**Hand-over after the visit to the steel and coking plant**

The plant wants its inspection rounds walked by a machine. People now read gauges, check switches, feel for hot bearings and sniff for gas in places they should stay out of. What they need is a battery-driven wheeled rover with a six-axis arm that aims a camera head. It doesn't grip anything. We expect to build 60 a year.

What they asked for:

- **Route:** mapped, driven without a driver at up to 1.5 m/s. Aisles are tight: it must turn about its own centre within 900 mm and also move sideways.
- **Size:** at most 700 mm long, 550 mm wide when running straight and 1,250 mm high with the arm folded. Mass up to 85 kg.
- **Floor:** ramps to 15°, 70 mm clearance between the wheels, and all wheels on the ground when one stands 15 mm high.
- **View:** lenses at least 1,150 mm up, or 400 mm beyond the front of the body. Visible and thermal pictures, surfaces to 400 °C.
- **Gas:** CO, H2S, methane and oxygen.
- **Arm load:** 3.5 kg of instruments at the flange besides the head. Their instruments fit ISO 9409-1, 40 mm circle, M6.
- **Energy:** 24 V, 4 hours at a mean 170 W. It recharges itself at a dock within 3 hours, and the battery can be changed without tools.
- **Safety:** on a stop command or loss of power it stops within 0.5 m from full speed, and holds on the ramp with the arm still. A dead robot can be pushed away.
- **Surroundings:** conductive dust and dripping water. Routes stay outside explosive zones.
- **Service:** the arm comes off whole on site.

Our shop machines, cuts and folds sheet, welds and assembles. Outside firms cast, forge, extrude, mould, print, cut gears, harden, coat and make circuit boards.

**Design reasoning**

## What the route asks of the machine

I size for 75 kg plus the 3.5 kg load: 78.5 × 9.81 = 770 N.

- **Ramp:** 770 × sin 15° = 199 N, or 199 × 0.103 / 4 = 5.1 N m at each 206 mm wheel.
- **One corner:** two diagonal wheels may carry everything, 385 N each. I take 800 N for bumps, with 300 N sideways at the floor.
- **Arm:** level and stretched, the load adds 3.5 × 9.81 × 0.588 = 20 N m at the shoulder.
- **Energy:** 170 W × 4 h = 680 Wh.

## Choices that set the layout

| Question | Option | Result |
|---|---|---|
| Turning on the spot | Fixed wheels that skid | Scrub needs 0.8 × 770 × 0.18 = 111 N m; the wheel motors give 4 × 8 / 0.103 × 0.19 = 59 N m lasting, so each turn would lean on their peak. No sideways travel. |
| | Roller-rimmed wheels | They move sideways, but their small rollers run in dust and meet every floor joint. |
| | **Four steered wheels, ±90°** | Rolls in every direction; costs four more drives. |
| Uneven floor | Two rigid axles | One wheel high leaves another in the air. |
| | **Front axle rocks ±2.5°** | 380 × tan 2.5° = 16.6 mm across the track; the arm's base stays unsprung. |
| Battery | In the deck | The pack's smallest side is 114 mm; the deck has 77 mm inside. |
| | **In a belly box** | Low, and it slides out to the rear. |

A 6 mm frame plate carries axles, drivers and belly. Eight posts hold the top plate above it. Four of them stand under the arm's 10 mm plate, so the arm's moment goes to the frame and not into the deck's sheet.

## Steering a wheel from one side

The kingpin stands over the middle of the tyre, so weight doesn't turn the wheel. One inboard leg holds the axle in a clamp, which leaves the wheel free to come off outward.

The 300 N side force bends the kingpin at its lower bearing with 300 × 0.29 = 87 N m. At 25 mm outside and 14 mm bore that is 63 MPa, or 126 MPa with a notch factor of 2 at the pressed cone, against some 300 MPa in bending fatigue for 42CrMo4, which must be ordered quenched and tempered. Two 32005 tapered bearings, back to back, take it. The bore passes the wheel's lead, which twists only ±90°.

A 50:1 gearmotor and a 30:50 gear pair turn the kingpin. A hardened pin stops it if control fails.

## Three sizes of arm joint

Links of 236, 190 and 162 mm reach 588 mm from shoulder to flange. Strain wave gears are hollow, so leads run inside through an 8 mm tube.

One size throughout loses. Size 11 peaks at 11 N m, far below the shoulder's need. Size 17 flat sets at the three wrist joints would add 3 × (356 − 120) g = 0.7 kg, taken from the load.

| Axis | Needs, N m | Gear or drive, lasting / peak | Motor × 100, before losses | Brake × 100 |
|---|---|---|---|---|
| J2 (J1 has the same drive) | 22 + 20 = 42 | 51 / 70 | 80 | 80 |
| J3 | 11 + 12 = 23 | 27 / 37 | 40 | 40 |
| J4, J5 | 4.4 + 5.6 = 10 | 8.9 / 11 | 14 | 15 |
| Wheel | 5.1 | 8 / 22 | direct | 14, direct |
| Steering | 0.8 × 385 × 0.02 = 6.2 | 12 / 25 | geared | none; the motor holds while powered |

The first arm terms, for arm and head alone, are estimates, as are the gear limits until the supplier confirms them. J6 turns the head about its own middle and needs little.

Every joint is a cartridge with motor, gear, brake, encoders and driver board, tested before it slides into its link. J6 turns ±360°, so a slip ring in its tube carries the leads.

## How sixty a year shapes the pieces

| Pieces | Material | Process | What it asks of the shape |
|---|---|---|---|
| Frame, top and arm plates | 6061-T6 | laser, tapped | flat, threads through |
| Axle beams, legs, head plate and foot | 6061-T6 | milled | few set-ups, round corners |
| Arm base, joint housings, hubs, caps | 6061-T6 | turned | round; holes, if any, drilled after turning |
| Five arm links | A356, T6 | sand-cast round a core | walls about 3.5 to 4 mm, machined seats |
| Kingpins | 42CrMo4 | turned, ground | seats in line |
| Steering gears | C45 | turned, hobbed | open tooth ends |
| Deck and end shells | 5052-H32 | laser, folded | one bend radius, sealed seams |
| Belly, battery door | DC01 | laser, folded where needed | 2 mm sheet |
| Side shells | ABS | vacuum-formed | 3° draft |
| Head shell, mask, skirts, end covers | PA12 | powder-printed | no tooling |

The links' rooms are wider behind the joint seats than at the mouth, and the necks curve. Milling would need split, sealed halves; a core makes the room in one piece.

Bought are the hub motors with brakes, gearmotors, reducers, joint motors, 24 V 30 Ah battery, lidar, cameras, gas module, computer and safety parts.

## Power that fails safe

A stop button at either end works a safety relay, which opens two contactors in series. All ten brakes are spring-applied. The joint brakes hang on a supply line that the motors can't feed, so they close whatever the firmware does. A key selector releases wheels or arm, fed from the pack or from any 24 V battery. From "wheels" it springs back when let go; a key that stayed there would let the robot run off down a ramp.

## Building it and getting back in

Axles are built aside with towers, gears and kingpins, then set on the frame. Posts, drivers, belly, wheels and shells follow, then deck tray and arm. Links join from the base outward while leads are threaded; joint caps are bonded last.

The arm stands through the deck's roof. A closed hole would mean lifting the cover over the whole arm, so the cover has a gap to one side, closed by a filler. With both off, three plugs and six screws free the arm.

Two thumb screws free the battery drawer, which plugs itself in.

## Verdict against the hand-over note

| Target | Verdict |
|---|---|
| Mapped route without a driver | To be tested; the one lidar looks forward only |
| 1.5 m/s | Met with the arm folded, 250 W / 8 N m × 0.103 m = 3.2 m/s, except down the ramp, where 0.3 m/s is the limit; the same with it stretched. The plant must still be asked about both. That braking can't tip the robot isn't shown: the sum needs the centre of mass, folded at full speed and stretched down the ramp. If the first fails, full speed must come down; if the second, the arm must stay folded on ramps |
| Turn within 900 mm, move sideways | Met, about 770 mm |
| 700 × 550 × 1,250 mm | Met: 648 × 494 × 1,111 mm with the lifting eyes. Wheels turned across stand 586 mm wide |
| 85 kg | Met by estimate, 75 kg; the changes due must fit into the other 10 kg |
| 15° ramp | Met: 311 N lasting drive against 199 N |
| 70 mm clearance | Met, 82 mm under the axle clamps |
| 15 mm under one wheel | Met as drawn, 16.6 mm; the spare 1.6 mm is 0.34 mm at the buffers, whose height must be held that closely |
| Lenses 1,150 mm up, 400 mm ahead | Met, 1,305 and 447 mm, or 428 mm past the lifting eyes; at full reach the cameras look across the arm, not ahead |
| Thermal to 400 °C; four gases | Met by the bought units, 500 °C; how fast gas gets through the grille's membrane is to be tested |
| 3.5 kg at the flange | Missed at full reach, even in passing: J4 and J5 exceed their mean limit and have only 1 N m left to their peak |
| ISO 9409-1 flange | Missed for their instruments while the head is on: the flange has the pattern, but the head covers it |
| 4 h at 170 W, 24 V | Missed over the pack's life: 720 / 170 = 4.2 h new, by nameplate, but 3.4 h at 80% health; it must grow, as below |
| Recharge in 3 h | To be tested; 30 Ah / 15 A = 2 h, and 850 / 24 / 15 = 2.4 h for the larger pack that is due. Docking by itself is unsolved: the contacts are at the rear and the lidar in front, so it needs a rear sensor or a dock that guides it |
| Battery without tools | Met by swapping the whole drawer; the pack itself is screwed to its tray |
| Stop within 0.5 m | To be tested. The front pair alone gives 272 N, so 0.32 m on the level plus brake delay. Missed down the ramp: 272 − 199 = 73 N, so 1.2 m from full speed; the computer therefore allows only 0.3 m/s there. If the brakes take 0.1 s to close, the slope first adds 0.1 × 9.81 × sin 15° = 0.25 m/s, and it stops in 0.21 m; that delay must be measured |
| Hold on the ramp | Met: one pair's 272 N against 199 N; arm brakes exceed every load. With all four wheels braked the tyres need a grip of tan 15° = 0.27, with one pair about twice that, to be tested wet and dusty |
| Push when dead | Met with the key held at "wheels" and 24 V from the pack or a rescue battery, if the wheels stand parallel; not yet shown after a turn on the spot. The wheels roll only the way they were last steered, so after a turn on the spot they must first be set straight by hand: the steering has no brake, and scrub takes 6.2 / 0.103 = 60 N at the tyre. The gears' drag comes on top and is to be tested |
| Dust and drips | To be tested, but first the power board, bare in a chassis that isn't sealed, must be coated or covered |
| Arm off whole | Met: six screws and three plugs |

Trade-offs and changes due:

- With the full load at the flange, the wrist can't dwell within about 27° of level. Nor is it shown that it may pass there: holding alone takes 10 of the 11 N m peak, so it must keep out until J4 and J5 are larger. With the load's centre 30 mm farther out, they reach that peak at rest. Instruments need an adapter, since the head occupies the flange: a plate under the head that repeats the pattern beside it. J4 and J5 need larger gear sets and motors: at 70% efficiency theirs keep 14 × 0.7 = 9.8 N m. J2 and J3 must carry that weight and the plate, and J6 a load beside its axis; these sums are still to be done, as J3 has only 27 − 23 = 4 N m in hand.
- The battery has 6% in hand, which ageing will use up. For 4 h at 80% health it must grow to 680 / 0.8 = 850 Wh, if need be with the belly.
- The front has a stop button as well as the rear: with the rear one alone, whoever meets the robot head-on would have to reach 0.6 m past it in a tight aisle. Safety scanners on the same relay must still watch all round, as sideways and backwards the robot is blind; their places, and the fields that each speed needs, are to be worked out. The model below has none of the changes that this text still asks for, and all of them hold up its release.
- 75 kg is no load for hands, so the frame plate runs out into four eyes, 25 mm past the end shells, for towing and lifting. Towing by the front ones takes a second person, who holds the key at "wheels". They stand at shin height, hence their round corners; their 6 mm edge would still strike a leg before the shells do, so the scanners' fields must count from the eyes' tips. For lifting, shackles go through them, and a spreader frame, to be supplied with the robots but not drawn yet, keeps the slings upright past shells and arm. Two diagonal eyes may carry everything: 385 × 0.034 = 13 N m at the root of each, or 55 MPa in 40 × 6 mm, against 240 MPa at yield; a proof lift must confirm it.
- Arm ranges are kept by software alone. J1 to J5 need hard stops, at the cost of a few degrees; where they fit beside the 0.5 mm seams, and what blow they must take, is to be worked out.
- The head's cable is one run through the arm and must be drawn back to change a cartridge.

design.py (build123d, millimetres) builds the pieces and their assembly, and ends with product, the parts list, where each made piece names the folder of its shop programs. Its other words: bodies: what moves as one, the first standing still; joins: how the copies of a body hold; joints: a tree, each at 0 in the pose drawn; stops: copies that meet at the end of a range; couples: gears, screws, belts and cables; rolls: how it runs on the floor; cables: drawn only; order: each copy with the way it comes from, and how far; show: about six seconds of the product at work; along: threaded on before the wire is fixed; yearly: how many are made in a year; spec: the ratings, loads, sizes and flows of such a product; drives: what moves each axis; tools: tool points with their payload. Part 1 of 5:

FILE: design.py
"""KMD six-axis inspection rover: four steered hub wheels, an electronics deck, a six-axis arm and a camera head."""
import math
from collections import defaultdict
from dataclasses import dataclass
from functools import cache

from build123d import *


LEAD_IN = 0.4
PITCH = {2: 0.4, 2.5: 0.45, 3: 0.5, 4: 0.7, 5: 0.8, 6: 1, 8: 1.25}
CLEAR = {2: 2.4, 2.5: 2.9, 3: 3.4, 4: 4.5, 5: 5.5, 6: 6.6}
CAP_HEAD = {2: 3.8, 2.5: 4.5, 3: 5.5, 4: 7, 5: 8.5, 6: 10}  # ISO 4762
SUNK_HEAD = 2.24  # ISO 10642: head over thread diameter
CLINCH_HOLE, CLINCH_BODY = 5.4, 7.9  # self-clinching nut M4
SHEET, BEND_R = 2, 2
EDGE_BREAK = 0.3  # brushed onto the cut edges of the large sheets that a hand meets; the small ones are tumbled
NEST_PLAY = 0.5  # a side, between folded sheets that nest, for their bends and their powder; the outer wall springs in under its screws

# Wheels and legs; the origin of a corner is on the floor under its kingpin, +y is outboard
WHEELBASE, TRACK = 360, 380
WHEEL_R, TYRE_W, HUB_R, HUB_W = 103, 56, 83, 50
HUB_SCREW_PCD, HUB_SCREWS, TREAD_BLOCKS = 130, 8, 24
HUB_BRAKE_D, HUB_BRAKE_Z, HUB_DISC_Z, HUB_DISC_T = (46, 92), (3, 19), (12.2, 15.5), 1.5  # two discs, inside the hub motor
AXLE_D, AXLE_FLAT = 16, 7  # the flat lies this far under the axle's centre
LEG_W, LEG_FOOT_W, LEG_INNER, LEG_OUTER = 64, 50, -63, -37
LEG_TOP, LEG_ARM_T, LEG_KNEE = 240, 14, 180
LEG_FOOT = WHEEL_R - AXLE_FLAT + 0.5
CLAMP_T, CLAMP_SCREW_X = 14, 16
LEG_FILLET, LEAD_GROOVE, GROOVE_END_R = 13, 8, 20  # the hub motor's lead lies in a groove that faces the wheel
LEAD_D, LEAD_Y, LEAD_BUSH_Z, LEAD_BUSH_L = 6, LEG_OUTER - LEAD_GROOVE / 2, (130, 190), 12
LEG_MID = (LEG_INNER + LEG_OUTER) / 2

# Steering
STEER_RANGE = 90
KINGPIN_D, KINGPIN_BORE, KINGPIN_FLANGE_D, KINGPIN_PCD, KINGPIN_PILOT_D = 25, 14, 50, 36, 22
GEAR_Z, GEAR_W, GEAR_BORE = 276, 10, 26
MODULE, GEAR_TEETH, PINION_TEETH, BACKLASH = 1.5, 50, 30, 0.1
GEAR_CENTRES = MODULE * (GEAR_TEETH + PINION_TEETH) / 2
KING_BEARING = (25, 47, 15, 32)  # 32005, back to back: bore, outside, width, the cone's shoulder
KING_BEARING_Z = (290, 317)
KING_DOWEL_D, KING_DOWEL_L, KING_DOWEL_SEAT, KING_DOWEL_ANGLE = 5, 12, 7, 180  # one clocks the gear, one the leg
LEG_SLOT_L, LEG_SLOT_W, LEG_SLOT_DEPTH = 6, KING_DOWEL_D + 0.03, 6  # the pilot centres the leg, so its dowel sits in a radial slot
GEAR_DOWEL_HOLE = 5.1  # the gear's bore centres it and its screws grip it with 100 N m, so its dowel has play
BEARING_FIT = 0.01  # an outer ring in its aluminium seat; the kingpin is so much tight in its lower cone, and loose in the upper
TOWER_TOP = KING_BEARING_Z[1] + KING_BEARING[2]
KING_THREAD_TOP, KINGPIN_TOP, KING_NOSE_D = TOWER_TOP + 8, TOWER_TOP + 14, 20
TOWER_D, TOWER_HEAD_D, TOWER_FLANGE_D, TOWER_FLANGE_T, TOWER_PCD = 54, 55, 74, 7, 65
TOWER_CAP_D, TOWER_CAP_Z, TOWER_SEAL = 59, (TOWER_TOP - 6, KINGPIN_TOP - 1.5), (KING_NOSE_D, 26, 4)  # it sheds what drips off the top plate
STOP_PIN_Z, STOP_PIN_D, STOP_PIN_L, STOP_PIN_SEAT = 265.5, 6, 35, 13  # hardened: the stalled drive bends it with 520 MPa
STOP_PIN_HOLE = STOP_PIN_D - 0.02  # an undersize dowel reamer
STEER_MOTOR_D, STEER_MOTOR_L, STEER_PILOT_D, STEER_PCD, STEER_SHAFT_D = 45, 68, 22, 35, 10
KEY_W, KEY_TOP = 3, 6.4  # DIN 6885 on a 10 mm shaft
PINION_Z, PINION_W, E_CLIP = GEAR_Z + 0.5, GEAR_W + 1, (8, 16, 1)  # DIN 6799: groove, outside, thickness
SEAL_D, COVER_T = 58, 4
COVER_SCREWS = [(x * s, y) for x, y in ((44, 10), (32, -78)) for s in (1, -1)]  # the first two heads stop the kingpin

# Axle beams: the front one rocks, the rear one is bolted down
BEAM_Z, BEAM_TOP, BEAM_DECK = 273, 299, 289
BEAM_END_W, BEAM_WAIST_W, BEAM_OVERHANG, BEAM_SHOULDER = 100, 59.6, 44, 92
PIVOT_Z, PIVOT_D, PIVOT_L, BUSH_D, BUSH_L, BUSH_FLANGE_T = 286, 12, 100, 16, 20, 2
BLOCK_T, BLOCK_W, BLOCK_TOP, BLOCK_SCREW_Y = 18, 50, 300, 17
BLOCK_DOWEL_D, BLOCK_DOWEL_L, BLOCK_DOWEL_SEAT = 6, 12, 7
ROCK_RANGE, BUFFER_Y, BEAM_BOLT_X = 2.5, 70, 18
BUFFER_D = 25  # polyurethane, about 2000 N/mm; nothing else meets before 3.5 degrees
SPACER_SPIGOT = (10, 3)  # diameter and length: the rear beam's spacers are bonded into it

# Frame
FRAME_Z, FRAME_T, FRAME_L, FRAME_W = 252, 6, 544, 430
FRAME_TOP = FRAME_Z + FRAME_T
EYE_X, EYE_Y, EYE_W, EYE_TIP, EYE_HOLE_D = 306, 118, 40, 324, 16  # for lifting and towing; a shackle in them clears the end shells
TOP_Z, TOP_T, TOP_L = 377, 4, 536
CHASSIS_TOP = TOP_Z + TOP_T
NOTCH_R, POST_D, POST_THREAD_L = 54, 20, 14
GUARD_OUTLINE, GUARD_T, GUARD_HOLE_D = [(20, -62, 10), (62, -20, 10), (62, 48, 5)], 1.5, 54  # under each notch, round the kingpin
ARM_X, ARM_PLATE_T = -68, 10
ARM_POSTS = [(x, y) for x in (-50, 50) for y in (-62, 62)]
END_POSTS = [(x, y) for x in (-240, 240) for y in (-60, 60)]
POSTS = [(ARM_X + x, y) for x, y in ARM_POSTS] + END_POSTS
CHANNEL_L, CHANNEL_Y, CHANNEL_LIP_Y = 250, 228, 192
CHANNEL_SCREWS = [(-50, 203), (50, 203)]
RAIL, RAIL_L, RAIL_Y = 20, 496, 141
RAIL_SCREW_X, TRAY_SCREW_X = (-220, 0, 220), (-200, 200)
BATTERY_HOLE, DECK_HOLE, CABLE_HOLE_D = (-112, -30), (20, 0), 30
GROMMET_BORE, GROMMET_D, GROMMET_LIP = 24, 36, 2

# Belly and battery
BELLY_Z, BELLY_W, BELLY_L, BELLY_CORNER, BELLY_LIP_Y = 118, 154, 416, 16, 102
BELLY_SCREWS = [(x, y) for x in (-112, 0, 112) for y in (-92, 92)]
BELLY_END_SCREWS = [(178, 140), (178, 228)]
TYRE_RELIEF = (6, 11)  # past the corner, and high: the belly end's flanges are cut away where a hanging wheel steers past them
# The battery is screwed to its tray; with door, rear cover and handle they are a drawer that plugs itself in
BATTERY, BATTERY_X, SLIDE_Z = (280, 124, 114), 38, 126
BATTERY_Z, BATTERY_FRONT, DOOR_X = SLIDE_Z + SHEET, BATTERY_X - BATTERY[0] / 2, BELLY_L / 2 - SHEET
DOOR_TOP = FRAME_Z - 9  # it passes 3 mm under the heads of the posts' screws
BATTERY_SCREWS = [(BATTERY_X + x, y) for x in (-120, 100) for y in (-45, 45)]
BATTERY_PLUG, BATTERY_PLUG_AT = (16, 32, 24), (BATTERY_HOLE[1], 152)  # y and z
BATTERY_SOCKET_X, BATTERY_SOCKET_W, BATTERY_SOCKET_TOP = (-140, -108), 48, 175
GUIDE, GUIDE_L, GUIDE_SLOT, GUIDE_SCREW_X, GUIDE_SCREW_Z = (12, 26), 310, (5.5, 2.6), (-125, 0, 125), 138
GUIDE_X, GUIDE_Y, GUIDE_PLAY, GUIDE_THREAD_L = DOOR_X - GUIDE_L / 2, BELLY_W / 2 - SHEET - GUIDE[0] / 2, 0.5, 14
TRAY_BACK_W, TRAY_BACK_TOP, HANDLE_D, HANDLE_H = 122, 228, 8, 76
CHARGER_Z, CHARGER_SCREW_Y, CHARGER_HOLE_D = 148, 42, 14
DIODE, DIODE_Z, DIODE_SCREW_Y = (30, 50, 22), 187, 17  # it keeps the bare contacts dead off the dock

# Shells; the rear and the far side repeat the front and the near side
SIDE_Y, SIDE_WALL, SIDE_DEPTH, SIDE_SHOULDER, SIDE_BEVEL = 217, 3, 30, 18, 13
SIDE_OUTLINE = [(270, 254), (305, 296), (288, 390)]  # x, z of one end
SIDE_PANEL, SIDE_PANEL_RISE = [(246, 273), (190, 372)], 2
SIDE_DIMPLES, DIMPLE_D, DIMPLE_DEPTH = [(-118, 358), (118, 358), (-174, 287), (0, 287), (174, 287)], 9, 0.8
SIDE_RELIEF = (108, 21)  # length and depth: the lower lip is cut away where the rocking axle's gear cover dips
SIDE_SCREWS = [(x, z) for x in (-115, 115) for z in (295, 338)]  # from inside, into bonded standoffs
STANDOFF_L = SIDE_Y + SIDE_DEPTH - SIDE_WALL - CHANNEL_Y
END_PROFILE = [(250, CHASSIS_TOP + 1), (274, CHASSIS_TOP + 1), (287, 369), (298, 297), (281, FRAME_TOP + 1), (252, FRAME_TOP + 1)]
END_TOP_SCREW, END_BOTTOM_SCREW = (260, 188), (263, 170)
LIGHT_BAR = (206, 10)
PRINT_WALL = 3
END_COVER_ROWS = [(164, 70, 222, 210, 5), (208, 112, 254, 212, 14), (FRAME_Z - 1, 152, 257, 226, 14)]  # z, half width, face, back, corner
END_COVER_SCREW, COVER_FLOOR = (48, 214), 6
SKIRT_ROWS = [(148, 54, 202, 180, 2), (194, 62, 232, 200, 2), (FRAME_Z, 113, 232, 206, 2)]
SKIRT_SCREWS = [(x, z) for x in (-64, 64) for z in (217, 238)]

# Deck
DECK_L, DECK_W, DECK_Z, DECK_TOP = 528, 324, 384, 482
DECK_SIDE_X, DECK_END_Y, DECK_BROW_X, DECK_BROW_Z = 208, 112, 231, 465
TRAY_Z = CHASSIS_TOP + RAIL
TRAY_TOP = TRAY_Z + SHEET
TRAY_L, TRAY_W = (size - 2 * (SHEET + NEST_PLAY) for size in (DECK_L, DECK_W))
PLINTH_SCREW_X, PLINTH_SCREW_Z = (-222, -88, -34, 222), 391
LIDAR, LIDAR_Z, LIDAR_FRONT, LIDAR_FLARE = (70, 76, 26), 398, -267, 76
LIDAR_SCREWS = [(x, y) for x in (-228, -208) for y in (-26, 26)]
DISPLAY = [(-197, 472), (-119, 472), (-100, 447), (-178, 447)]
GRILLE_X, GRILLE_Z, GRILLE_RADII, GRILLE_SLOT = 139, 430, (7, 14.5, 22), 4
WALL_VENT = (-52, 420)
STATUS_LAMP, STATUS_LAMP_D = (14, 459), 20
GAP_X, GAP_NOTCH_Y = (-113, -9), -14  # by this gap in roof and far wall the cover comes off past the arm
SEAL_ROOM, SEAL_SQUEEZE, SEAM_BEAD_D = 2, 0.4, 7  # edge seals round arm and filler, sealant in the corner seams
CORNER_FOAM, CORNER_LIFT, MEMBRANE = (8, 3), 2, (56, 0.3)  # foam tape under the corner walls, a membrane behind each grille
FILLER_POST, FILLER_POST_D, FILLER_THREAD_L, COVER_LIFT = (-48, 92), 12, 10, 80
MARKER_Z, MARKER_H, MARKER_W, MARKER_PITCH = 435, 52, 4.5, 11.5
BEACON_X, BEACON_D, BEACON_FOOT_H, BEACON_H, BEACON_PCD = -187, 76, 15, 40, 50
BEACON_HOLE_D, OUTLET_L = 12, 5  # the cable outlets of beacon and charging block reach through the sheet
PANEL_Z, PANEL_HOLE_D = 428, 22.5  # in the rear wall
FRONT_STOP = (84, 440)  # y and z of the second stop button, in the front wall beside the lidar
PANEL_DEVICES = {  # y, the head's diameter and height, depth behind the wall
    "Main switch": (-84, 24, 16, 40), "Reset button": (-48, 22, 15, 35), "Stop button": (0, 40, 26, 45), "Service socket": (48, 26, 15, 30),
    "Antenna": (84, 30, 34, 20),
}
RESCUE_DEVICES = {  # in the far rear corner wall: the place along it and z, then as above
    "Brake release switch": ((13, 449), 24, 16, 40), "Rescue socket": ((-13, 423), 26, 15, 30),
}

# Electronics: centre, size, half distance of the two screws along x, and the side that the sockets face
DRIVERS = [(x, y) for x in (-58, 58) for y in (-142, 142)]
DRIVER = ((84, 70, 30), 46)
CONTACTORS = [(-54, 27), (-54, -27)]
CONTACTOR = ((42, 40, 52), 27)
FRAME_UNITS = {"Converter": ((68, 86), (50, 40, 22), 31), "Brake chopper": ((60, -86), (70, 38, 26), 41)}
DECK_UNITS = {  # here the third is the place of one ear's screw
    "Computer": ((135, 0), (130, 150, 52), (0, 81), (-1, 0)),
    "Network switch": ((20, 116), (96, 64, 28), (54, 0), (0, -1)),
    "Safety relay": ((20, -124), (90, 46, 28), (51, 0), (0, 1)),
    "Gas sensor module": ((GRILLE_X, 125), (70, 64, 54), (45, 0), (-1, 0)),
    "Speaker": ((GRILLE_X, -125), (56, 64, 56), (38, 0), (-1, 0)),
    "Cover socket": ((-84, 118), (44, 40, 28), (28, 0), (0, -1)),
}
SOCKET_OUT, SOCKET_RIM, PLUG_H = 4, 5, 6
POWER_BOARD, POWER_BOARD_AT, POWER_BOARD_LIFT, BOARD_T = (140, 124), (68, 0), 8, 1.6
POWER_BOARD_HOLES = [(x, y) for x in (-65, 65) for y in (-57, 57)]
POWER_PLUGS = {"plus": (-56, -14), "minus": (-56, 10), "front left": (-20, -50), "rear left": (32, -50), "front right": (-20, 50), "rear right": (32, 50),
               "chopper": (6, -50), "arm": (6, 54), "battery": (-62, 30), "key": (-62, 45), "converter": (-44, 55), "coil": (-56, -42),
               "front light": (-44, -55), "rear light": (63, -36), "relay": (63, 0), "left brakes": (51, -56), "right brakes": (51, 56),
               "arm brakes": (-6, 55), "release": (52, -46)}

ARM_Z = CHASSIS_TOP + ARM_PLATE_T
SHOULDER_HEIGHT, UPPER_ARM, FOREARM, WRIST = 230, 236, 190, 162
J2_POSE, J3_POSE, J5_POSE = 62, -122, 60
ARM_FOOT_D, ARM_FOOT_T, ARM_FOOT_PCD, ARM_BASE_PCD = 107, 10, 94, 71
CONTROLLER, CONTROLLER_LIFT, CONTROLLER_PCD = (56, 20), 30, 46
ARM_PORTS, ARM_PORT_Z, ARM_PORT_D, ARM_PORT_L = {"power": -90, "network": -30, "head": 30}, 424, 16, 9  # IEC 61076-2 M12 sockets inside the deck
ARM_PLUG_OUT, ARM_PLUG_UP = 25, 22  # from the wall to an angled plug's outlet, and from its axis
BUTTON_Z, BUTTON_HOLE_D = 497, 4.2
BUTTON_GROOVE_D, BUTTON_GROOVE_Z = 70, (476, 494)  # in it the button's wires pass J1's housing
WALL = 3.5
J1_FACE, J4_FACE, J6_FACE = 92, 80, 101  # from the pitch axis beside it to the face that a roll joint is screwed to
FLANGE_T, FLANGE_THREAD_L, SEAM_GAP, SEAT_DEPTH, HUB_LIP = 5, 7.5, 0.5, 11, 1.5
SEAM_Z, SEAM_SEAL_H, SEAM_SEAL_W = FLANGE_T + SEAM_GAP, 3.5, 4  # behind each turning seam a lip seal runs on the reducer's case
SLEEVE_TOP, SLEEVE_PCD, SLEEVE_BORE, SLEEVE_ANGLES = 26, 49, 40, range(20, 360, 90)
TOOL_PCD, TOOL_RECESS_D, TOOL_PIN_D = 40, 25, 6  # ISO 9409-1-40-4-M6
TOOL_PORT_Z, TOOL_PORT_ANGLES = 36, (-135, -45)
TOOL_PORT_SEAT = (13, 0.8)  # diameter and depth of the spot face that a port's gasket seals on
BAND_T, J4_BAND, J6_BAND = 0.8, (2, 10), (5, 9)  # the bands' edges, from the joint's flange
UPPER_ARM_D = 66
WEB_WINDOW, WEB_WINDOW_R, WEB_WINDOW_FLARE, WEB_WINDOW_EDGE = 18, 10, 35, 2.5  # at J2 and J3 the neck's room narrows to a round window in the web
DASH_X, DASH_ANGLES, DASH_L, DASH_W, DASH_DEPTH = (137, 148), (0, 70, -70), 24, 4.5, 2.4

# Necks of the links: x along the link, near and far side, half thickness, fullness (2 is an ellipse)
SHOULDER_ROWS = [(-90, -40, 40, 40, 2), (-76, -40, 40, 40, 2), (-66, -36, 41, 36, 2), (-58, -29, 43, 34, 2), (-50, -19, 47, 34, 2.2),
                 (-41, -9, 52, 35, 2.5), (-28, -8, 57, 37, 2.8), (-14, -8, 60, 38, 3), (0, -8, 60, 39, 3)]
UPPER_ARM_ROWS = [(0, -41, -18, 34, 3), (28, -41, -18, 32, 3), (46, -40, -17, 28, 2.8), (58, -38, -10, 26, 2.4), (70, -35, 11, 27, 2.1),
                  (82, -33, 30, 31, 2), (92, -33, 33, 33, 2), (153, -33, 33, 33, 2), (169, -28, 35, 25.5, 2), (181, -15, 41, 22, 2),
                  (193, 3, 47, 24, 2.4), (205, 6.5, 52, 29, 2.8), (236, 6.5, 54, 34, 3)]
ELBOW_ROWS = [(0, -30, -4, 34, 3), (24, -30, -4, 31, 3), (38, -30, -4, 26, 2.6), (47, -30, 4, 23, 2.2), (56, -29, 20, 24, 2),
              (65, -29, 27, 27, 2), (75, -29, 29, 29, 2), (114, -29, 29, 29, 2)]
FOREARM_ROWS = [(-79, -29, 29, 29, 2), (-63, -29, 29, 29, 2), (-55, -26, 30, 26, 2), (-48, -18, 36, 22, 2), (-40, -7, 42, 22, 2.2),
                (-30, 1, 49, 24, 2.5), (-16, 2, 52.5, 26.5, 2.8), (0, 2, 52.5, 28, 3)]
WRIST_ROWS = [(0, -28, -8, 26, 3), (18, -28, -8, 25, 3), (30, -29, -7, 24, 2.7), (39, -29, 4, 22, 2.2), (48, -29, 20, 24, 2),
              (56, -29, 27, 27, 2), (66, -29, 29, 29, 2), (104, -29, 29, 29, 2)]

# Shared by all six joints
RATIO = 100
ROTOR_BEARING = (15, 21, 4, 17.9)  # 6702-2RS: bore, outside, width, inner ring
BEARING_WEB, BEARING_BOSS_D, BEARING_NEST = 5, 24, 1  # the rear bearing stands so far into the stator's end turns
BEARING_BOND, WAVE_COLLAR = 0.02, (15.2, 17.5)  # the front bearing is the fixed one: its outer ring is bonded, its inner ring shut in by the wave generator's hub
WAVE_Z, INPUT_SEAL_W = (0.5, 5.5), 3  # from the reducer's back; beyond the shaft's nose the wave generator's hub holds a lip seal on the cable tube
SHAFT_BORE, SHAFT_END_D, TUBE_D, TUBE_BORE, TUBE_SEAT_D, PRESS = 11, 14, 10, 8, 12, 0.02
NOSE_PRESS = 0.03  # ground, in the wave generator's H7 bore: 0.01 tight at the least, which holds 3.5 N m
SHIELD_T, SHIELD_SPIGOT, WAVE_WASHER_T, LEAD_HOLE_D = 3, 1.5, 0.5, 6.2
BOARD_D, BOARD_HOLE_D, BOARD_PCD = 45, 12, 34
BRAKE_DISC_D = 28  # it turns inside the brake's three screw lugs
ENCODER_D, ENCODER_SPLIT_D, ENCODER_SEAT_D, ENCODER_T = 29, 21, 13, 0.8  # two inductive tracks, one inside the other
ENCODER_SEAT, ENCODER_FACE, ENCODER_GAP, READER_T, TUBE_TAIL = (-1.4, 1.2), -3, 1, 1, -5.5  # from the brake's back
READER_STACK = 1.5  # SlimStack 55560 in 54722, mated
SPACER_L = ENCODER_GAP + READER_T + READER_STACK - ENCODER_FACE
BOARD_ANGLES, LEAD_ANGLE, SHIELD_ANGLES = (60, 180, 300), 240, (30, 150, 270)
PHASE_HOLES, BRAKE_HOLES, AUX_HOLES = [(-7, 18.8), (0, 19.6), (7, 18.8)], (76, 83), (156, 162, 168)  # across and along the lead angle; angles
WIRE_HOLE_R, PLUG_R, PLUG_IN_ANGLE, PLUG_DEPTH = 20.2, 13, 120, 8
SLIP_RING_D, SLIP_RING_L, SLIP_STUB_D, SLIP_ARM_T = 7.9, 18, 4, 0.6  # in J6's cable tube
OUTPUT_PROUD, PILOT_H, CAP_T, CAP_PLAY = 3.5, 2, 1.5, 0.1
PRY_NOTCH, PRY_ANGLE = (6, 1.5, 1.2), 90  # width, depth under the cap, reach under its rim


@dataclass(frozen=True)
class Joint:
    """One size of arm joint. Its z runs toward the output, from the face of the link that its housing is screwed to."""

    name: str
    size: int  # of the strain wave gear
    link_d: float
    seat_d: float
    flange_pcd: float
    flange_screw: float
    counterbore_d: float
    gear_d: float
    gear_z: float
    set_l: float  # of the gear set, from the circular spline's back to the flexspline's boss
    spline_t: float  # the circular spline with its case
    bearing_t: float
    gear_pcd: float
    gear_screw: tuple
    output_d: float
    output_pcd: float
    output_screw: tuple
    screws: int  # in the flange and in the output
    pilot_d: float
    web_t: float
    stator_d: float
    stator_l: float
    rotor_d: float
    rotor_bore: float
    brake_l: float
    board_screw_l: float
    mouth_y: float  # where a pitch joint lies across the arm
    barrel_l: float
    barrel_edge: float
    cap_d: float
    cap_z: float

    output_z = property(lambda j: j.gear_z + j.spline_t + j.bearing_t + OUTPUT_PROUD)
    web_z = property(lambda j: j.output_z + j.web_t)
    seal_d = property(lambda j: j.gear_d + 2 * SEAM_SEAL_H)
    case_d = property(lambda j: j.stator_d + 8)
    stator_z = property(lambda j: j.gear_z - BEARING_WEB)
    shield_z = property(lambda j: j.stator_z - j.stator_l - 2)
    shield_pcd = property(lambda j: j.case_d - 4.4)
    rear_bearing_z = property(lambda j: j.stator_z - j.stator_l + BEARING_NEST - ROTOR_BEARING[2])
    brake_z = property(lambda j: j.shield_z - SHIELD_T)
    brake_d = property(lambda j: min(j.stator_d - 3, 43))
    encoder_z = property(lambda j: j.brake_z - j.brake_l)
    board_z = property(lambda j: j.encoder_z - SPACER_L)
    hub_d = property(lambda j: j.gear_d + 11 + (j.size > 11))
    hub_z = property(lambda j: SEAM_Z + HUB_LIP)
    hub_screw = property(lambda j: (4, 8) if j.size > 11 else (3, 6))
    hub_screw_z = property(lambda j: j.hub_z + j.hub_screw[0] + 2)


# Shoulder and wrist have long-cup gear sets, the elbow a flat one
# The flanges' counterbores follow DIN 974; the elbow's is 0.2 closer, to keep 0.8 of wall to the rim and to the O-ring's groove
LARGE = Joint(name="17", size=17, link_d=80, seat_d=66, flange_pcd=72, flange_screw=3, counterbore_d=6.4, gear_d=60, gear_z=-14, set_l=26.5,
              spline_t=22.5, bearing_t=8, gear_pcd=54, gear_screw=(3, 35), output_d=47, output_pcd=37, output_screw=(4, 12), screws=8, pilot_d=26, web_t=4,
              stator_d=58, stator_l=20, rotor_d=39, rotor_bore=26, brake_l=10.5, board_screw_l=22, mouth_y=-10, barrel_l=74, barrel_edge=18, cap_d=62, cap_z=33)
MEDIUM = Joint(name="17 flat", size=17, link_d=75, seat_d=62, flange_pcd=68.3, flange_screw=2.5, counterbore_d=5.1, gear_d=60, gear_z=2, set_l=12.5,
               spline_t=10.5, bearing_t=9, gear_pcd=54, gear_screw=(3, 25), output_d=47, output_pcd=33, output_screw=(3, 10), screws=8, pilot_d=20, web_t=4,
               stator_d=46, stator_l=16, rotor_d=31, rotor_bore=20, brake_l=10.5, board_screw_l=22, mouth_y=4.5, barrel_l=54.5, barrel_edge=16, cap_d=56, cap_z=37)
SMALL = Joint(name="11", size=11, link_d=58, seat_d=46, flange_pcd=51, flange_screw=2.5, counterbore_d=5.3, gear_d=40, gear_z=-5.5, set_l=19.5,
              spline_t=15.5, bearing_t=5, gear_pcd=35, gear_screw=(2.5, 25), output_d=29, output_pcd=22, output_screw=(3, 10), screws=6, pilot_d=15, web_t=4,
              stator_d=38, stator_l=12, rotor_d=24, rotor_bore=17.5, brake_l=7.5, board_screw_l=20, mouth_y=0, barrel_l=54.5, barrel_edge=13, cap_d=44, cap_z=30.5)

# Head; its origin is the middle of the tool flange
HEAD_PLATE, FOOT_EAR_T, FOOT_BLOCK, FOOT_TOP, FOOT_ROOF = (88, 114, 5), 5, (82, 78), 32, 4
FOOT_SCREWS = [(x, y) for x in (-35, 35) for y in (-49, 49)]
FOOT_DOWELS, FOOT_DOWEL_D, FOOT_DOWEL_L, FOOT_SLOT_L = [(15, -49), (15, 49)], 4, 8, 5  # off centre: the head goes on one way only
NECK, NECK_R, NECK_SEAL, NECK_SCREW, HEAD_CABLE_D = 56, 14, (4, 6), 13, 14
CORE_D, CORE_PROUD = 48, 0.3  # it leads the cameras' 10 W down to the foot and the wrist
COUPLING, COUPLING_Y = (16, 8, 14), 25  # the head's cable unplugs inside the foot
CENTRE_PROFILE = [(-33, 50, -6), (58, 50, 5), (58, 116, 5), (-33, 116, -8)]  # x, z
LOBE_Y, LOBE_Z, LOBE_X, LOBE_CHAMFERS = (60, 124), (52, 122), (-22, 62), (11, 5)
MASK_FRONT, PANEL_X, PANEL_HEIGHTS, LENS_Y, LENS_Z, LENS_D = -40, (-36, -33), (56, 107), 91, 96, 36
VENT_AT, VENT_D, MASK_PLAY = (-102, 64), 6, 0.2
MASK_SCREWS = [(y, z) for y in (-116, 116) for z in (72, 112)]
CAMERA_BASE, CAMERA_BASE_X, CAMERA_BASE_Z = (70, 220, 5), 14, 58
CAMERA_W, CAMERA_SCREW_X, VIDEO_X, VIDEO_SIZE, VIDEO_SCREW_Y = 38, (0, 30), 38, (70, 22, 30), 28


# Features
def outline(points, plane=Plane.XY):
    """A closed outline. A third number rounds that corner, a negative one chamfers it."""
    corners = []
    for before, (x, y, *size), after in zip([points[-1], *points], points, [*points[1:], points[0]]):
        p = Vector(x, y)
        u, v = (Vector(*before[:2]) - p).normalized(), (Vector(*after[:2]) - p).normalized()
        if not size or not size[0]:
            corners.append([p])
        elif size[0] < 0:
            corners.append([p - u * size[0], p - v * size[0]])
        else:
            half, r = math.radians(u.get_angle(v)) / 2, size[0]
            corners.append([p + u * (r / math.tan(half)), p + (u + v).normalized() * (r / math.sin(half) - r), p + v * (r / math.tan(half))])
    edges = []
    for corner, following in zip(corners, [*corners[1:], corners[0]]):
        if len(corner) > 1:
            edges.append(Edge.make_three_point_arc(*corner) if len(corner) == 3 else Edge.make_line(*corner))
        if (following[0] - corner[-1]).length > 1e-6:
            edges.append(Edge.make_line(corner[-1], following[0]))
    face = Face(Wire(edges))
    return plane * (face if face.normal_at().Z > 0 else -face)


def both_ends(points):
    """The outline that these points and their mirror image about x = 0 make."""
    return [*points, *((-x, *rest) for x, *rest in reversed(points))]


def strip(points, plane):
    """The section of a bent sheet along this middle line."""
    line = [Vector(*p) for p in points]
    ways = [(b - a).normalized() for a, b in zip(line, line[1:])]
    sides = {1: [], -1: []}
    for p, u, v in zip(line, [ways[0], *ways], [*ways, ways[-1]]):
        mitre, turn = Vector(-u.Y - v.Y, u.X + v.X) / (1 + u.dot(v)), u.cross(v).Z
        for side, found in sides.items():
            q = p + mitre * (side * SHEET / 2)
            found.append((q.X, q.Y, 0 if abs(turn) < 1e-9 else BEND_R + SHEET * (turn * side < 0)))
    return outline(sides[1] + sides[-1][::-1], plane)


def turned(points, mode=Mode.ADD, at=Plane.XY):
    """Revolves an outline of (radius, z) about the z of a plane."""
    half = Plane(at.origin, x_dir=at.x_dir, z_dir=-at.y_dir)
    return revolve(outline(points, half), Axis(at.origin, at.z_dir), mode=mode)


def ring(bore, outside, z0, z1, edge=0):
    return [(bore / 2, z0, -edge), (outside / 2, z0, -edge), (outside / 2, z1, -edge), (bore / 2, z1, -edge)]


def rod(d, z0, z1, edge=0):
    return [(0, z0), (d / 2, z0, -edge), (d / 2, z1, -edge), (0, z1)]


def circle_of(pcd, angles, z=0, under=False):
    """Places on a pitch circle: a number of even ones, half a step off x, or the angles. Under: they face -z."""
    angles = [(k + 0.5) * 360 / angles for k in range(angles)] if isinstance(angles, int) else angles
    return [Rot(0, 0, a) * Pos(pcd / 2, 0, z) * Rot(180 * under, 0, 0) for a in angles]


def around(r, z, angles):
    """Places on a cylinder that face outward."""
    return [Rot(0, 0, a) * Pos(r, 0, z) * Rot(0, 90, 0) for a in angles]


def facing(way, points):
    """Places at these points that face this way."""
    return [Plane(p, z_dir=way).location for p in points]


def above(points, z):
    return [Pos(x, y, z) for x, y in points]


def below(points, z):
    return [Pos(x, y, z) * Rot(180, 0, 0) for x, y in points]


@cache
def hole_shape(steps):
    return Solid.revolve(outline([(0, 0), *steps, (0, steps[-1][1])] if steps[-1][0] else [(0, 0), *steps], Plane.XZ), 360, Axis.Z)


def holes(places, d, depth, counterbore=None, countersink=None):
    """Plain holes down from each place. Counterbore: (diameter, depth); countersink: its diameter at the place."""
    mouth = [(d / 2, 0)]
    if counterbore:
        mouth = [(counterbore[0] / 2, 0), (counterbore[0] / 2, -counterbore[1]), (d / 2, -counterbore[1])]
    if countersink:
        mouth = [(countersink / 2, 0), (d / 2, (d - countersink) / 2)]
    add([at * hole_shape((*mouth, (d / 2, -depth))) for at in places], mode=Mode.SUBTRACT)


def blind_threads(places, d, depth):
    """Tapped holes, drilled three pitches deeper, with the drill's point."""
    core, floor = (d - PITCH[d]) / 2, -depth - 3 * PITCH[d]
    shape = hole_shape(((d / 2, 0), (d / 2, -depth), (core, -depth), (core, floor), (0, floor - core * math.tan(math.radians(20)))))
    add([at * shape for at in places], mode=Mode.SUBTRACT)


def block(x, y, z, r=0, mode=Mode.ADD):
    """A block between these limits, its upright edges rounded or chamfered."""
    corners = [(x[0], y[0], r), (x[1], y[0], r), (x[1], y[1], r), (x[0], y[1], r)]
    return extrude(outline(corners, Plane.XY.offset(z[0])), z[1] - z[0], mode=mode)


def break_edges(sheet, size, hidden=lambda at: False):
    """Chamfers a sheet's outline, corners and windows; round holes stay square, for clinch nuts and screw heads."""
    normals = defaultdict(list)
    for face in sheet.faces():
        for edge in face.edges():
            normals[edge].append(face.normal_at(edge @ 0.5))
    square = [edge for edge, ways in normals.items() if ways[0].get_angle(ways[-1]) > 45]
    if size:
        chamfer([edge for edge in square if not edge.is_closed and not hidden(edge.center())], size)


def span(size, middle=0):
    return middle - size / 2, middle + size / 2


def gear_outline(teeth):
    """Involute teeth of 20 degrees, one of them on +x."""
    r, pressure = MODULE * teeth / 2, math.radians(20)
    base, root, tip = r * math.cos(pressure), r - 1.25 * MODULE, r + MODULE
    involute = lambda a: math.tan(a) - a
    half = lambda q: (math.pi * MODULE - BACKLASH) / (4 * r) + involute(pressure) - involute(math.acos(min(base / q, 1)))
    at = lambda q, a: Vector(q * math.cos(a), q * math.sin(a))
    edges, step = [], 2 * math.pi / teeth
    for a in (k * step for k in range(teeth)):
        edges += [Edge.make_three_point_arc(*(at(q, a - half(q)) for q in (root, r, tip))),
                  Edge.make_three_point_arc(at(tip, a - half(tip)), at(tip, a), at(tip, a + half(tip))),
                  Edge.make_three_point_arc(*(at(q, a + half(q)) for q in (tip, r, root))),
                  Edge.make_line(at(root, a + half(root)), at(root, a + step - half(root)))]
    return Face(Wire(edges))


def between(rows, x):
    """The row at x, on a smooth curve that never overshoots the rows given."""
    rates = [[(q - p) / (b[0] - a[0]) for p, q in zip(a, b)] for a, b in zip(rows, rows[1:])]
    slopes = [rates[0], *([2 * p * q / (p + q) if p * q > 0 else 0 for p, q in zip(a, b)] for a, b in zip(rates, rates[1:])), rates[-1]]
    k = min(max(sum(row[0] <= x for row in rows) - 1, 0), len(rows) - 2)
    h = rows[k + 1][0] - rows[k][0]
    t = (x - rows[k][0]) / h
    return [(1 + 2 * t) * (1 - t) ** 2 * a + t * (1 - t) ** 2 * h * p + t * t * (3 - 2 * t) * b + t * t * (t - 1) * h * q
            for a, b, p, q in zip(rows[k], rows[k + 1], slopes[k], slopes[k + 1])]


def neck(rows, wall=0, limits=None):
    """A smooth body along x through the rows; with a wall, the room inside it."""
    x0, x1 = limits or (rows[0][0], rows[-1][0])
    count, sections = max(round((x1 - x0) / 6), 10), []
    for x in (x0 + (x1 - x0) * k / count for k in range(count + 1)):
        _, near, far, half, n = between(rows, x)
        inset = [wall * math.hypot(1, (b - a) / 4) for a, b in zip(between(rows, x - 2), between(rows, x + 2))]
        near, far, half = near + inset[1], far - inset[2], half - inset[3]
        points = []
        for c, s in ((math.cos(k * math.pi / 12), math.sin(k * math.pi / 12)) for k in range(24)):
            reach = (abs(c) ** n + abs(s) ** n) ** (-1 / n)
            points.append(Vector(x, (near + far) / 2 + (far - near) / 2 * reach * c, half * reach * s))
        sections.append(Wire([Edge.make_spline(points[6:] + points[:6], periodic=True, parameters=list(range(25)))]))
    return Solid.make_loft(sections)


# Arm links: x runs along a link from its pitch axis, y along that axis
def pitch_plane(j, x):
    return Plane((x, j.mouth_y, 0), x_dir=(-1, 0, 0), z_dir=(0, -1, 0))


def roll_plane(x):
    return Plane((x, 0, 0), x_dir=(0, -1, 0), z_dir=(1, 0, 0))


def hub_screw_places(j, r):
    return around(r, j.hub_screw_z, [(k + 0.5) * 60 for k in range(6)])


def hub_screw_r(j):
    return j.link_d / 2 - 0.3 - BAND_T * (j is SMALL)


def barrel(j, at):
    """The long round housing of a pitch joint, on the far side."""
    r = j.link_d / 2
    turned([(0, 0), (r, 0), (r, 2 - j.barrel_l, j.barrel_edge), (r / 3, 0.5 - j.barrel_l, 4 * r), (0, -j.barrel_l)], at=at)


def barrel_room(j, stock=0):
    """The cored room in a barrel, behind the seat of the joint's housing."""
    r, seat, end = j.link_d / 2 - WALL, j.seat_d / 2 - stock, WALL - j.barrel_l
    flare = 4 * stock / (r - 0.5 - j.seat_d / 2) - SEAT_DEPTH
    return [(0, 1), (seat, 1), (seat, flare), (r - 0.5, -SEAT_DEPTH - 4), (r - 0.5, end + 2, j.barrel_edge - WALL), (r / 3, end + 0.4), (0, end + 0.1)]


def disc(j, at):
    """The short round end on the near side, which the output of a pitch joint turns."""
    r = j.link_d / 2
    turned([(0, SEAM_Z), (r, SEAM_Z), (r, j.cap_z - 0.5, r - j.cap_d / 2 - 1), (0, j.cap_z - 0.5)], at=at)


def disc_rooms(j, stock=0):
    """The room round the reducer, and the one under the cap; the web lies between them. As cored, they have round corners."""
    edge = -2 if stock else 0
    return rod(j.gear_d + 5 - 2 * stock, FLANGE_T, j.output_z - stock, edge), rod(j.cap_d - 4 - 2 * stock, j.web_z + stock, j.cap_z, edge)


def seat_features(j, at):
    turned([(0, 0), (j.seat_d / 2 + LEAD_IN, 0), (j.seat_d / 2, -LEAD_IN), (j.seat_d / 2, -SEAT_DEPTH - 3), (0, -SEAT_DEPTH - 3)], Mode.SUBTRACT, at)
    blind_threads([at.location * p for p in circle_of(j.flange_pcd, j.screws)], j.flange_screw, FLANGE_THREAD_L)


def pry_notch(j):
    """Its floor; a blade gets under the cap's rim here."""
    (width, depth, reach), r = PRY_NOTCH, j.cap_d / 2
    corners = [(r - reach, -width / 2, 2.1), (r + 14, -width / 2, 2.1), (r + 14, width / 2, 2.1), (r - reach, width / 2, 2.1)]
    return Rot(0, 0, PRY_ANGLE) * outline(corners, Plane.XY.offset(j.cap_z - CAP_T - depth))


def seam_seal_seat(j, at=Plane.XY):
    r, floor = j.seal_d / 2, SEAM_Z + SEAM_SEAL_W
    turned([(0, SEAM_Z), (r + LEAD_IN, SEAM_Z), (r, SEAM_Z + LEAD_IN), (r, floor), (0, floor)], Mode.SUBTRACT, at)


def disc_features(j, at):
    for room in disc_rooms(j):
        turned(room, Mode.SUBTRACT, at)
    seam_seal_seat(j, at)
    turned(rod(j.cap_d + 0.4, j.cap_z - CAP_T, j.cap_z), Mode.SUBTRACT, at)
    extrude(at * pry_notch(j), CAP_T + PRY_NOTCH[1], mode=Mode.SUBTRACT)
    holes([at.location * Pos(0, 0, j.web_z)], j.pilot_d + 0.05, j.web_t)
    holes([at.location * p for p in circle_of(j.output_pcd, j.screws, j.web_z)], CLEAR[j.output_screw[0]], j.web_t)


def socket_features(j, at):
    """The end of a link that sits on the hub of a roll joint."""
    turned([(0, j.hub_z), (j.hub_d / 2 + LEAD_IN, j.hub_z), (j.hub_d / 2, j.hub_z + LEAD_IN), (j.hub_d / 2, j.output_z), (0, j.output_z)], Mode.SUBTRACT, at)
    d, lift = j.hub_screw[0], 1.2
    holes([at.location * p for p in hub_screw_places(j, hub_screw_r(j) + lift)], CLEAR[d], 8, countersink=SUNK_HEAD * d + 2 * lift)


@dataclass(frozen=True)
class Link:
    """A cast link: its neck and its ends, each a size of joint and its plane."""

    # Ordered in temper T6, solution-treated and aged before machining
    rows: tuple
    disc: tuple = None
    socket: tuple = None
    barrel: tuple = None
    stem: tuple = None
    stations: tuple = ()  # the leads pass the neck's middle at these x
    coil: tuple = None  # their slack lies in one turn: from x, to x, radius
    window: bool = False  # beside the leads, the disc's web runs on into the neck


SHOULDER = Link(tuple(SHOULDER_ROWS), socket=(LARGE, roll_plane(-J1_FACE)), barrel=(LARGE, pitch_plane(LARGE, 0)), coil=(-58, -52, 17))
UPPER = Link(tuple(UPPER_ARM_ROWS), disc=(LARGE, pitch_plane(LARGE, 0)), barrel=(MEDIUM, pitch_plane(MEDIUM, UPPER_ARM)), stations=(40, 56, 84, 166),
             coil=(102, 148, 17), window=True)
ELBOW = Link(tuple(ELBOW_ROWS), disc=(MEDIUM, pitch_plane(MEDIUM, 0)), stem=(SMALL, roll_plane(FOREARM - J4_FACE)), stations=(35, 47), window=True)
FORE = Link(tuple(FOREARM_ROWS), socket=(SMALL, roll_plane(-J4_FACE)), barrel=(SMALL, pitch_plane(SMALL, 0)))
HAND = Link(tuple(WRIST_ROWS), disc=(SMALL, pitch_plane(SMALL, 0)), stem=(SMALL, roll_plane(J6_FACE)), stations=(30, 39))


def neck_middle(link, x):
    return Vector(x, sum(between(link.rows, x)[1:3]) / 2, 0)


def under_cap(j):
    """Where the leads leave the room under a cap, in the joint's frame."""
    return Vector(4 - j.output_d / 2, 0, j.cap_z - CAP_T - 1.6)


def sleeve_place(link):
    """Where the leads pass the edge between that room and the neck."""
    j, at = link.disc
    start = at.from_local_coords(under_cap(j))
    way = neck_middle(link, link.stations[0]) - start
    return Plane(start + way * ((j.cap_d / 2 - 3 - start.X) / way.X), x_dir=(0, 0, 1), z_dir=way).location


def link_skin(link):
    """The outer body of a link, its stem still long."""
    with BuildPart() as skin:
        add(neck(link.rows))
        if link.barrel:
            barrel(*link.barrel)
        if link.disc:
            disc(*link.disc)
    return skin.part


def link_room(link, stock=0):
    """The way for the cables through the neck, with the room in the barrel."""
    first = link.disc[0].cap_d / 2 - 5.5 if link.disc else link.socket[1].origin.X + link.socket[0].output_z - 1
    last = link.barrel[1].origin.X - 12 if link.barrel else link.stem[1].origin.X - SEAT_DEPTH - 2
    with BuildPart() as room:
        add(neck(link.rows, WALL + 0.2, (first, last)))
        if link.window:
            nose, wide = first + 0.5, link.disc[0].link_d / 2
            flare = nose + (wide - WEB_WINDOW / 2) / math.tan(math.radians(WEB_WINDOW_FLARE))
            half = [(nose, WEB_WINDOW / 2, WEB_WINDOW_R), (flare, wide), (last + 1, wide)]
            extrude(outline([(x, -z, *r) for x, z, *r in half] + half[::-1], Plane.XZ), 2 * wide, both=True, mode=Mode.INTERSECT)
            skin = room.faces().sort_by(SortBy.AREA)[-1]
            fillet([edge for edge in skin.edges() if edge.bounding_box().max.X < flare], WEB_WINDOW_EDGE)
        if link.barrel:
            j, at = link.barrel
            turned(rod(j.link_d + 0.6, -SEAT_DEPTH - 1, 6), Mode.SUBTRACT, at)
            turned(barrel_room(j, stock), at=at)
    return room.part


def make_link(link):
    with BuildPart() as part:
        add(link_skin(link))
        add(link_room(link), mode=Mode.SUBTRACT)
        if link.disc:
            disc_features(*link.disc)
        if link.socket:
            j, at = link.socket
            split(bisect_by=at.offset(j.hub_z), keep=Keep.TOP)
            socket_features(j, at)
        if link.stem:
            split(bisect_by=link.stem[1], keep=Keep.BOTTOM)
        seat_features(*(link.barrel or link.stem))
    return part.part


def band_groove(at, z0, z1):
    turned(ring(SMALL.link_d - 2 * BAND_T, SMALL.link_d + 2, z0, z1), Mode.SUBTRACT, at)


def dash_places():
    r = UPPER_ARM_D / 2
    return [Rot(-a, 0, 0) * Plane((x, DASH_DEPTH - r, 0), x_dir=(0, 0, 1), z_dir=(0, -1, 0)).location for a in DASH_ANGLES for x in DASH_X]


def make_shoulder():
    return make_link(SHOULDER)


def make_upper_arm():
    with BuildPart() as part:
        add(make_link(UPPER))
        with BuildSketch(*dash_places()):
            SlotOverall(DASH_L, DASH_W)
        extrude(amount=DASH_DEPTH + 1, mode=Mode.SUBTRACT)
    return part.part


def make_elbow():
    return make_link(ELBOW)


def make_forearm():
    with BuildPart() as part:
        add(make_link(FORE))
        band_groove(FORE.socket[1], *(FLANGE_T + z for z in J4_BAND))
    return part.part


def make_wrist():
    with BuildPart() as part:
        add(make_link(HAND))
        band_groove(HAND.stem[1], -J6_BAND[1], -J6_BAND[0])
    return part.part


def make_seam_band(edges):
    with BuildPart() as part:
        turned(ring(SMALL.link_d - 2 * BAND_T, SMALL.link_d + 0.4, 0, edges[1] - edges[0]))
    return part.part


def make_grip_inlay():
    r = UPPER_ARM_D / 2 + 0.8
    with BuildPart() as part:
        with BuildSketch():
            SlotOverall(DASH_L - 0.3, DASH_W - 0.3)
        extrude(amount=DASH_DEPTH + 1)
        with Locations((0, 0, DASH_DEPTH + 0.8 - r)):
            Cylinder(r, DASH_W + 2, rotation=(90, 0, 0), mode=Mode.INTERSECT)
    return part.part


def make_joint_cap(j):
    """Its spigot slips into the link by hand; neutral-cure silicone under its rim holds and seals it, and lets go under a blade."""
    r, spigot, z = j.cap_d / 2, (j.cap_d - 4 - CAP_PLAY) / 2, j.cap_z - CAP_T
    with BuildPart() as part:
        turned([(0, z), (spigot - 1.2, z), (spigot - 1.2, z - 2), (spigot, z - 2, -0.3), (spigot, z), (r, z), (r, j.cap_z, -0.5), (0, j.cap_z)])
    return part.part


BASE_L, BASE_Z = SHOULDER_HEIGHT - J1_FACE - ARM_FOOT_T, ARM_Z + ARM_FOOT_T
BUTTON_HOLE = around(LARGE.link_d / 2, BUTTON_Z - 5.5 - BASE_Z, [0])
BUTTON_GROOVE = [z - BASE_Z for z in BUTTON_GROOVE_Z]

ARM_PORT_HOLES = around(LARGE.link_d / 2, ARM_PORT_Z - BASE_Z, ARM_PORTS.values())


def make_arm_base():
    j, r = LARGE, LARGE.link_d / 2
    with BuildPart() as part:
        turned([(j.seat_d / 2 - 3, 0, -LEAD_IN), (r, 0, -0.3), (r, BASE_L, -0.3), (j.seat_d / 2, BASE_L, -LEAD_IN), (j.seat_d / 2, 16), (j.seat_d / 2 - 3, 13)])
        blind_threads(circle_of(j.flange_pcd, j.screws, BASE_L), j.flange_screw, FLANGE_THREAD_L)
        blind_threads(circle_of(ARM_BASE_PCD, 6, under=True), 4, 10)
        turned(rod(BUTTON_GROOVE_D, *BUTTON_GROOVE), Mode.SUBTRACT)
        holes(BUTTON_HOLE, BUTTON_HOLE_D, 9)
        holes(ARM_PORT_HOLES, ARM_PORT_D, ARM_PORT_L + 2)
    return part.part


def make_arm_socket():
    r = ARM_PORT_D / 2
    return revolved([(0, -ARM_PORT_L), (r, -ARM_PORT_L, -0.5), (r, 0), (9.5, 0), (9.5, 4, -0.5), (6, 4), (6, 15, -0.5), (0, 15)])


def make_arm_plug():
    """Angled and moulded on its lead, which leaves along -x."""
    with BuildPart() as part:
        turned([(6, 6), (7.5, 6, -0.5), (7.5, ARM_PLUG_OUT + 7, 2), (0, ARM_PLUG_OUT + 7), (0, 15), (6, 15)])
        turned(rod(12, 0, ARM_PLUG_UP, 0.5), at=Plane((0, 0, ARM_PLUG_OUT), z_dir=(-1, 0, 0)))
    return part.part


def make_arm_foot():
    spigot = LARGE.seat_d / 2 - 3.02
    with BuildPart() as part:
        turned([(0, 0), (ARM_FOOT_D / 2, 0, -0.5), (ARM_FOOT_D / 2, ARM_FOOT_T, -1), (spigot, ARM_FOOT_T), (spigot, ARM_FOOT_T + 2, -LEAD_IN), (0, ARM_FOOT_T + 2)])
        holes(circle_of(ARM_FOOT_PCD, range(0, 360, 60), ARM_FOOT_T), CLEAR[6], ARM_FOOT_T)
        holes(circle_of(ARM_BASE_PCD, 6, under=True), CLEAR[4], ARM_FOOT_T, counterbore=(8, 4.5))
        holes(circle_of(CONTROLLER_PCD, BOARD_ANGLES, ARM_FOOT_T + 2), 3, ARM_FOOT_T + 2)
    return part.part


def make_button_pod():
    """Bonded to the arm base; x points away from the base's axis."""
    r = LARGE.link_d / 2
    with BuildPart() as part:
        turned([(8.1, r - 4), (12, r - 4), (12, r + 12, 1.5), (8.1, r + 12)], at=Plane.YZ)
        Cylinder(r + 0.05, 40, mode=Mode.SUBTRACT)
    return part.part


def make_output_sleeve():
    j = SMALL
    skirt, r, bore = j.gear_d / 2 + 1, j.link_d / 2, SLEEVE_BORE / 2
    with BuildPart() as part:
        turned([(j.pilot_d / 2 + 0.025, j.output_z, -0.3), (skirt, j.output_z), (skirt, SEAM_Z), (r, SEAM_Z, -0.3), (r, SLEEVE_TOP, -0.5),
                (bore, SLEEVE_TOP, -LEAD_IN), (bore, j.web_z), (j.pilot_d / 2 + 0.025, j.web_z, -0.3)])
        seam_seal_seat(j)
        holes(circle_of(j.output_pcd, j.screws, j.web_z), CLEAR[3], j.web_t)
        blind_threads(circle_of(SLEEVE_PCD, SLEEVE_ANGLES, SLEEVE_TOP), 3, 8)
    return part.part


TOOL_Z = WRIST - J6_FACE
TOOL_PORTS = around(SMALL.link_d / 2 - TOOL_PORT_SEAT[1], TOOL_PORT_Z, TOOL_PORT_ANGLES)


def make_tool_flange():
    r, spigot, room = SMALL.link_d / 2, SLEEVE_BORE / 2 - 0.02, SLEEVE_BORE / 2 - 2
    with BuildPart() as part:
        turned([(room, SLEEVE_TOP - 2), (spigot, SLEEVE_TOP - 2, -LEAD_IN), (spigot, SLEEVE_TOP), (r, SLEEVE_TOP, -0.5), (r, TOOL_Z, -1),
                (TOOL_RECESS_D / 2, TOOL_Z, -0.5), (TOOL_RECESS_D / 2, TOOL_Z - 16, -0.5), (room, TOOL_Z - 16)])
        blind_threads(circle_of(TOOL_PCD, 4, TOOL_Z), 6, 9)
        holes(circle_of(TOOL_PCD, [0], TOOL_Z), TOOL_PIN_D, 9)
        holes(circle_of(SLEEVE_PCD, SLEEVE_ANGLES, TOOL_Z), CLEAR[3], TOOL_Z - SLEEVE_TOP, counterbore=(6, TOOL_Z - SLEEVE_TOP - 19))
        holes(around(r, TOOL_PORT_Z, TOOL_PORT_ANGLES), 8, r - room + 2, counterbore=TOOL_PORT_SEAT)
    return part.part


# The joints' own pieces
def make_joint_housing(j):
    """Its flange is the dark ring at the seam."""
    r, seat, gear, bearing = j.link_d / 2, j.seat_d / 2 - 0.015, j.gear_d / 2, (ROTOR_BEARING[1] + BEARING_BOND) / 2
    lip = j.stator_z + ROTOR_BEARING[2]
    groove = [(gear, 4.2), (gear + 0.8, 4.2), (gear + 0.8, 2.8), (gear, 2.8)]  # for a 1 mm O-ring
    tail = [(seat, j.shield_z, -LEAD_IN)]
    if j.case_d < j.seat_d:
        tail = [(j.case_d / 2, j.shield_z, -LEAD_IN), (j.case_d / 2, -SEAT_DEPTH), (seat, -SEAT_DEPTH, -LEAD_IN)]
    with BuildPart() as part:
        turned([(j.stator_d / 2, j.shield_z, -0.3), *tail, (seat, 0), (r, 0, -0.2), (r, FLANGE_T, -0.2), (gear, FLANGE_T, -0.3),
                *groove, (gear, j.gear_z), (bearing - 1, j.gear_z), (bearing - 1, lip), (bearing, lip), (bearing, j.stator_z, -0.3), (j.stator_d / 2, j.stator_z)])
        d = j.flange_screw
        holes(circle_of(j.flange_pcd, j.screws, FLANGE_T), CLEAR[d], FLANGE_T, counterbore=(j.counterbore_d, d + 0.1))
        if j.gear_pcd < j.stator_d:
            holes(circle_of(j.gear_pcd, gear_screw_angles(j), j.gear_z), j.gear_screw[0], BEARING_WEB)
        else:
            blind_threads(circle_of(j.gear_pcd, gear_screw_angles(j), j.gear_z), j.gear_screw[0], BEARING_WEB + 2)
        blind_threads(circle_of(j.shield_pcd, SHIELD_ANGLES, j.shield_z, under=True), 2, 6)
    return part.part


def gear_screw_angles(j):
    return [k * 360 / j.screws for k in range(j.screws)]


def make_rotor_shaft(j):
    """The wave generator is pressed on its nose; the brake's hub is bonded to its tail, and the encoder ring against the shoulder there."""
    end, journal, shoulder, seat = SHAFT_END_D / 2 - 0.02, ROTOR_BEARING[0] / 2, 8.75, j.rotor_bore / 2 - 0.02
    front, rear, tight, step = j.stator_z, j.rear_bearing_z + ROTOR_BEARING[2], (SHAFT_END_D + NOSE_PRESS) / 2, ENCODER_SEAT_D / 2 - 0.02
    nose, (tail, stop) = j.gear_z + WAVE_Z[1], (j.encoder_z + z for z in ENCODER_SEAT)
    middle = [(shoulder, rear), (shoulder, rear + 0.5), (seat, rear + 0.5, -0.3), (seat, front - 1, -0.3), (shoulder, front - 1), (shoulder, front)]
    if seat < shoulder:
        middle = [(seat, rear, -0.2), (seat, front, -0.2)]
    with BuildPart() as part:
        turned([(SHAFT_BORE / 2, tail, -0.2), (step, tail, -0.3), (step, stop), (end, stop), (end, j.brake_z - 0.5), (journal, j.brake_z), (journal, rear), *middle,
                (journal, front), (journal, j.gear_z), (tight, j.gear_z + 0.5), (tight, nose, -0.3), (SHAFT_BORE / 2, nose, -0.2)])
    return part.part


def make_bearing_shield(j):
    r, spigot, bearing, boss = j.case_d / 2 - 0.1, j.stator_d / 2 - 0.015, ROTOR_BEARING[1] / 2, BEARING_BOSS_D / 2
    top, floor, mouth = j.shield_z + SHIELD_SPIGOT, j.rear_bearing_z - WAVE_WASHER_T, j.rear_bearing_z + ROTOR_BEARING[2]
    with BuildPart() as part:
        turned([(bearing - 1.5, j.brake_z), (r, j.brake_z, -0.2), (r, j.shield_z), (spigot, j.shield_z), (spigot, top, -0.3), (boss, top), (boss, mouth, -0.2),
                (bearing, mouth, -0.3), (bearing, floor), (bearing - 1.5, floor)])
        holes(circle_of(j.shield_pcd, SHIELD_ANGLES, j.brake_z, under=True), CLEAR[2], SHIELD_T)
        holes(circle_of(BOARD_PCD, BOARD_ANGLES, j.brake_z, under=True), 2, SHIELD_T + SHIELD_SPIGOT)
        holes(circle_of(j.stator_d - 1, [LEAD_ANGLE], j.brake_z, under=True), LEAD_HOLE_D, SHIELD_T + SHIELD_SPIGOT)
    return part.part


def make_cable_tube(j):
    """Pressed into the output; its collar centres the next link, and the input seal runs on its ground shank."""
    bore, r, seat, tail, top = TUBE_BORE / 2, TUBE_D / 2, (TUBE_SEAT_D + PRESS) / 2, j.encoder_z + TUBE_TAIL, j.output_z + PILOT_H
    with BuildPart() as part:
        turned([(bore, tail, -0.3), (r - 0.3, tail), (r, tail + 1), (r, j.output_z - 6), (seat, j.output_z - 6, -0.3), (seat, j.output_z), (j.pilot_d / 2, j.output_z),
                (j.pilot_d / 2, top, -0.3), (bore + 2.5, top), (bore, top - 4)])
    return part.part


def make_output_hub(j):
    skirt, r, pilot = j.gear_d / 2 + 1, j.hub_d / 2 - 0.02, j.pilot_d / 2 + 0.025
    with BuildPart() as part:
        turned([(pilot, j.output_z, -0.3), (skirt, j.output_z), (skirt, SEAM_Z), (j.link_d / 2, SEAM_Z, -0.2), (j.link_d / 2, j.hub_z, -0.2), (r, j.hub_z),
                (r, j.output_z - 1.5), (r - j.web_t - 1.5, j.web_z), (pilot, j.web_z, -0.3)])
        seam_seal_seat(j)
        holes(circle_of(j.output_pcd, j.screws, j.web_z), CLEAR[j.output_screw[0]], j.web_t)
        holes(hub_screw_places(j, r + 0.5), j.hub_screw[0], r - skirt + 1.5)
    return part.part
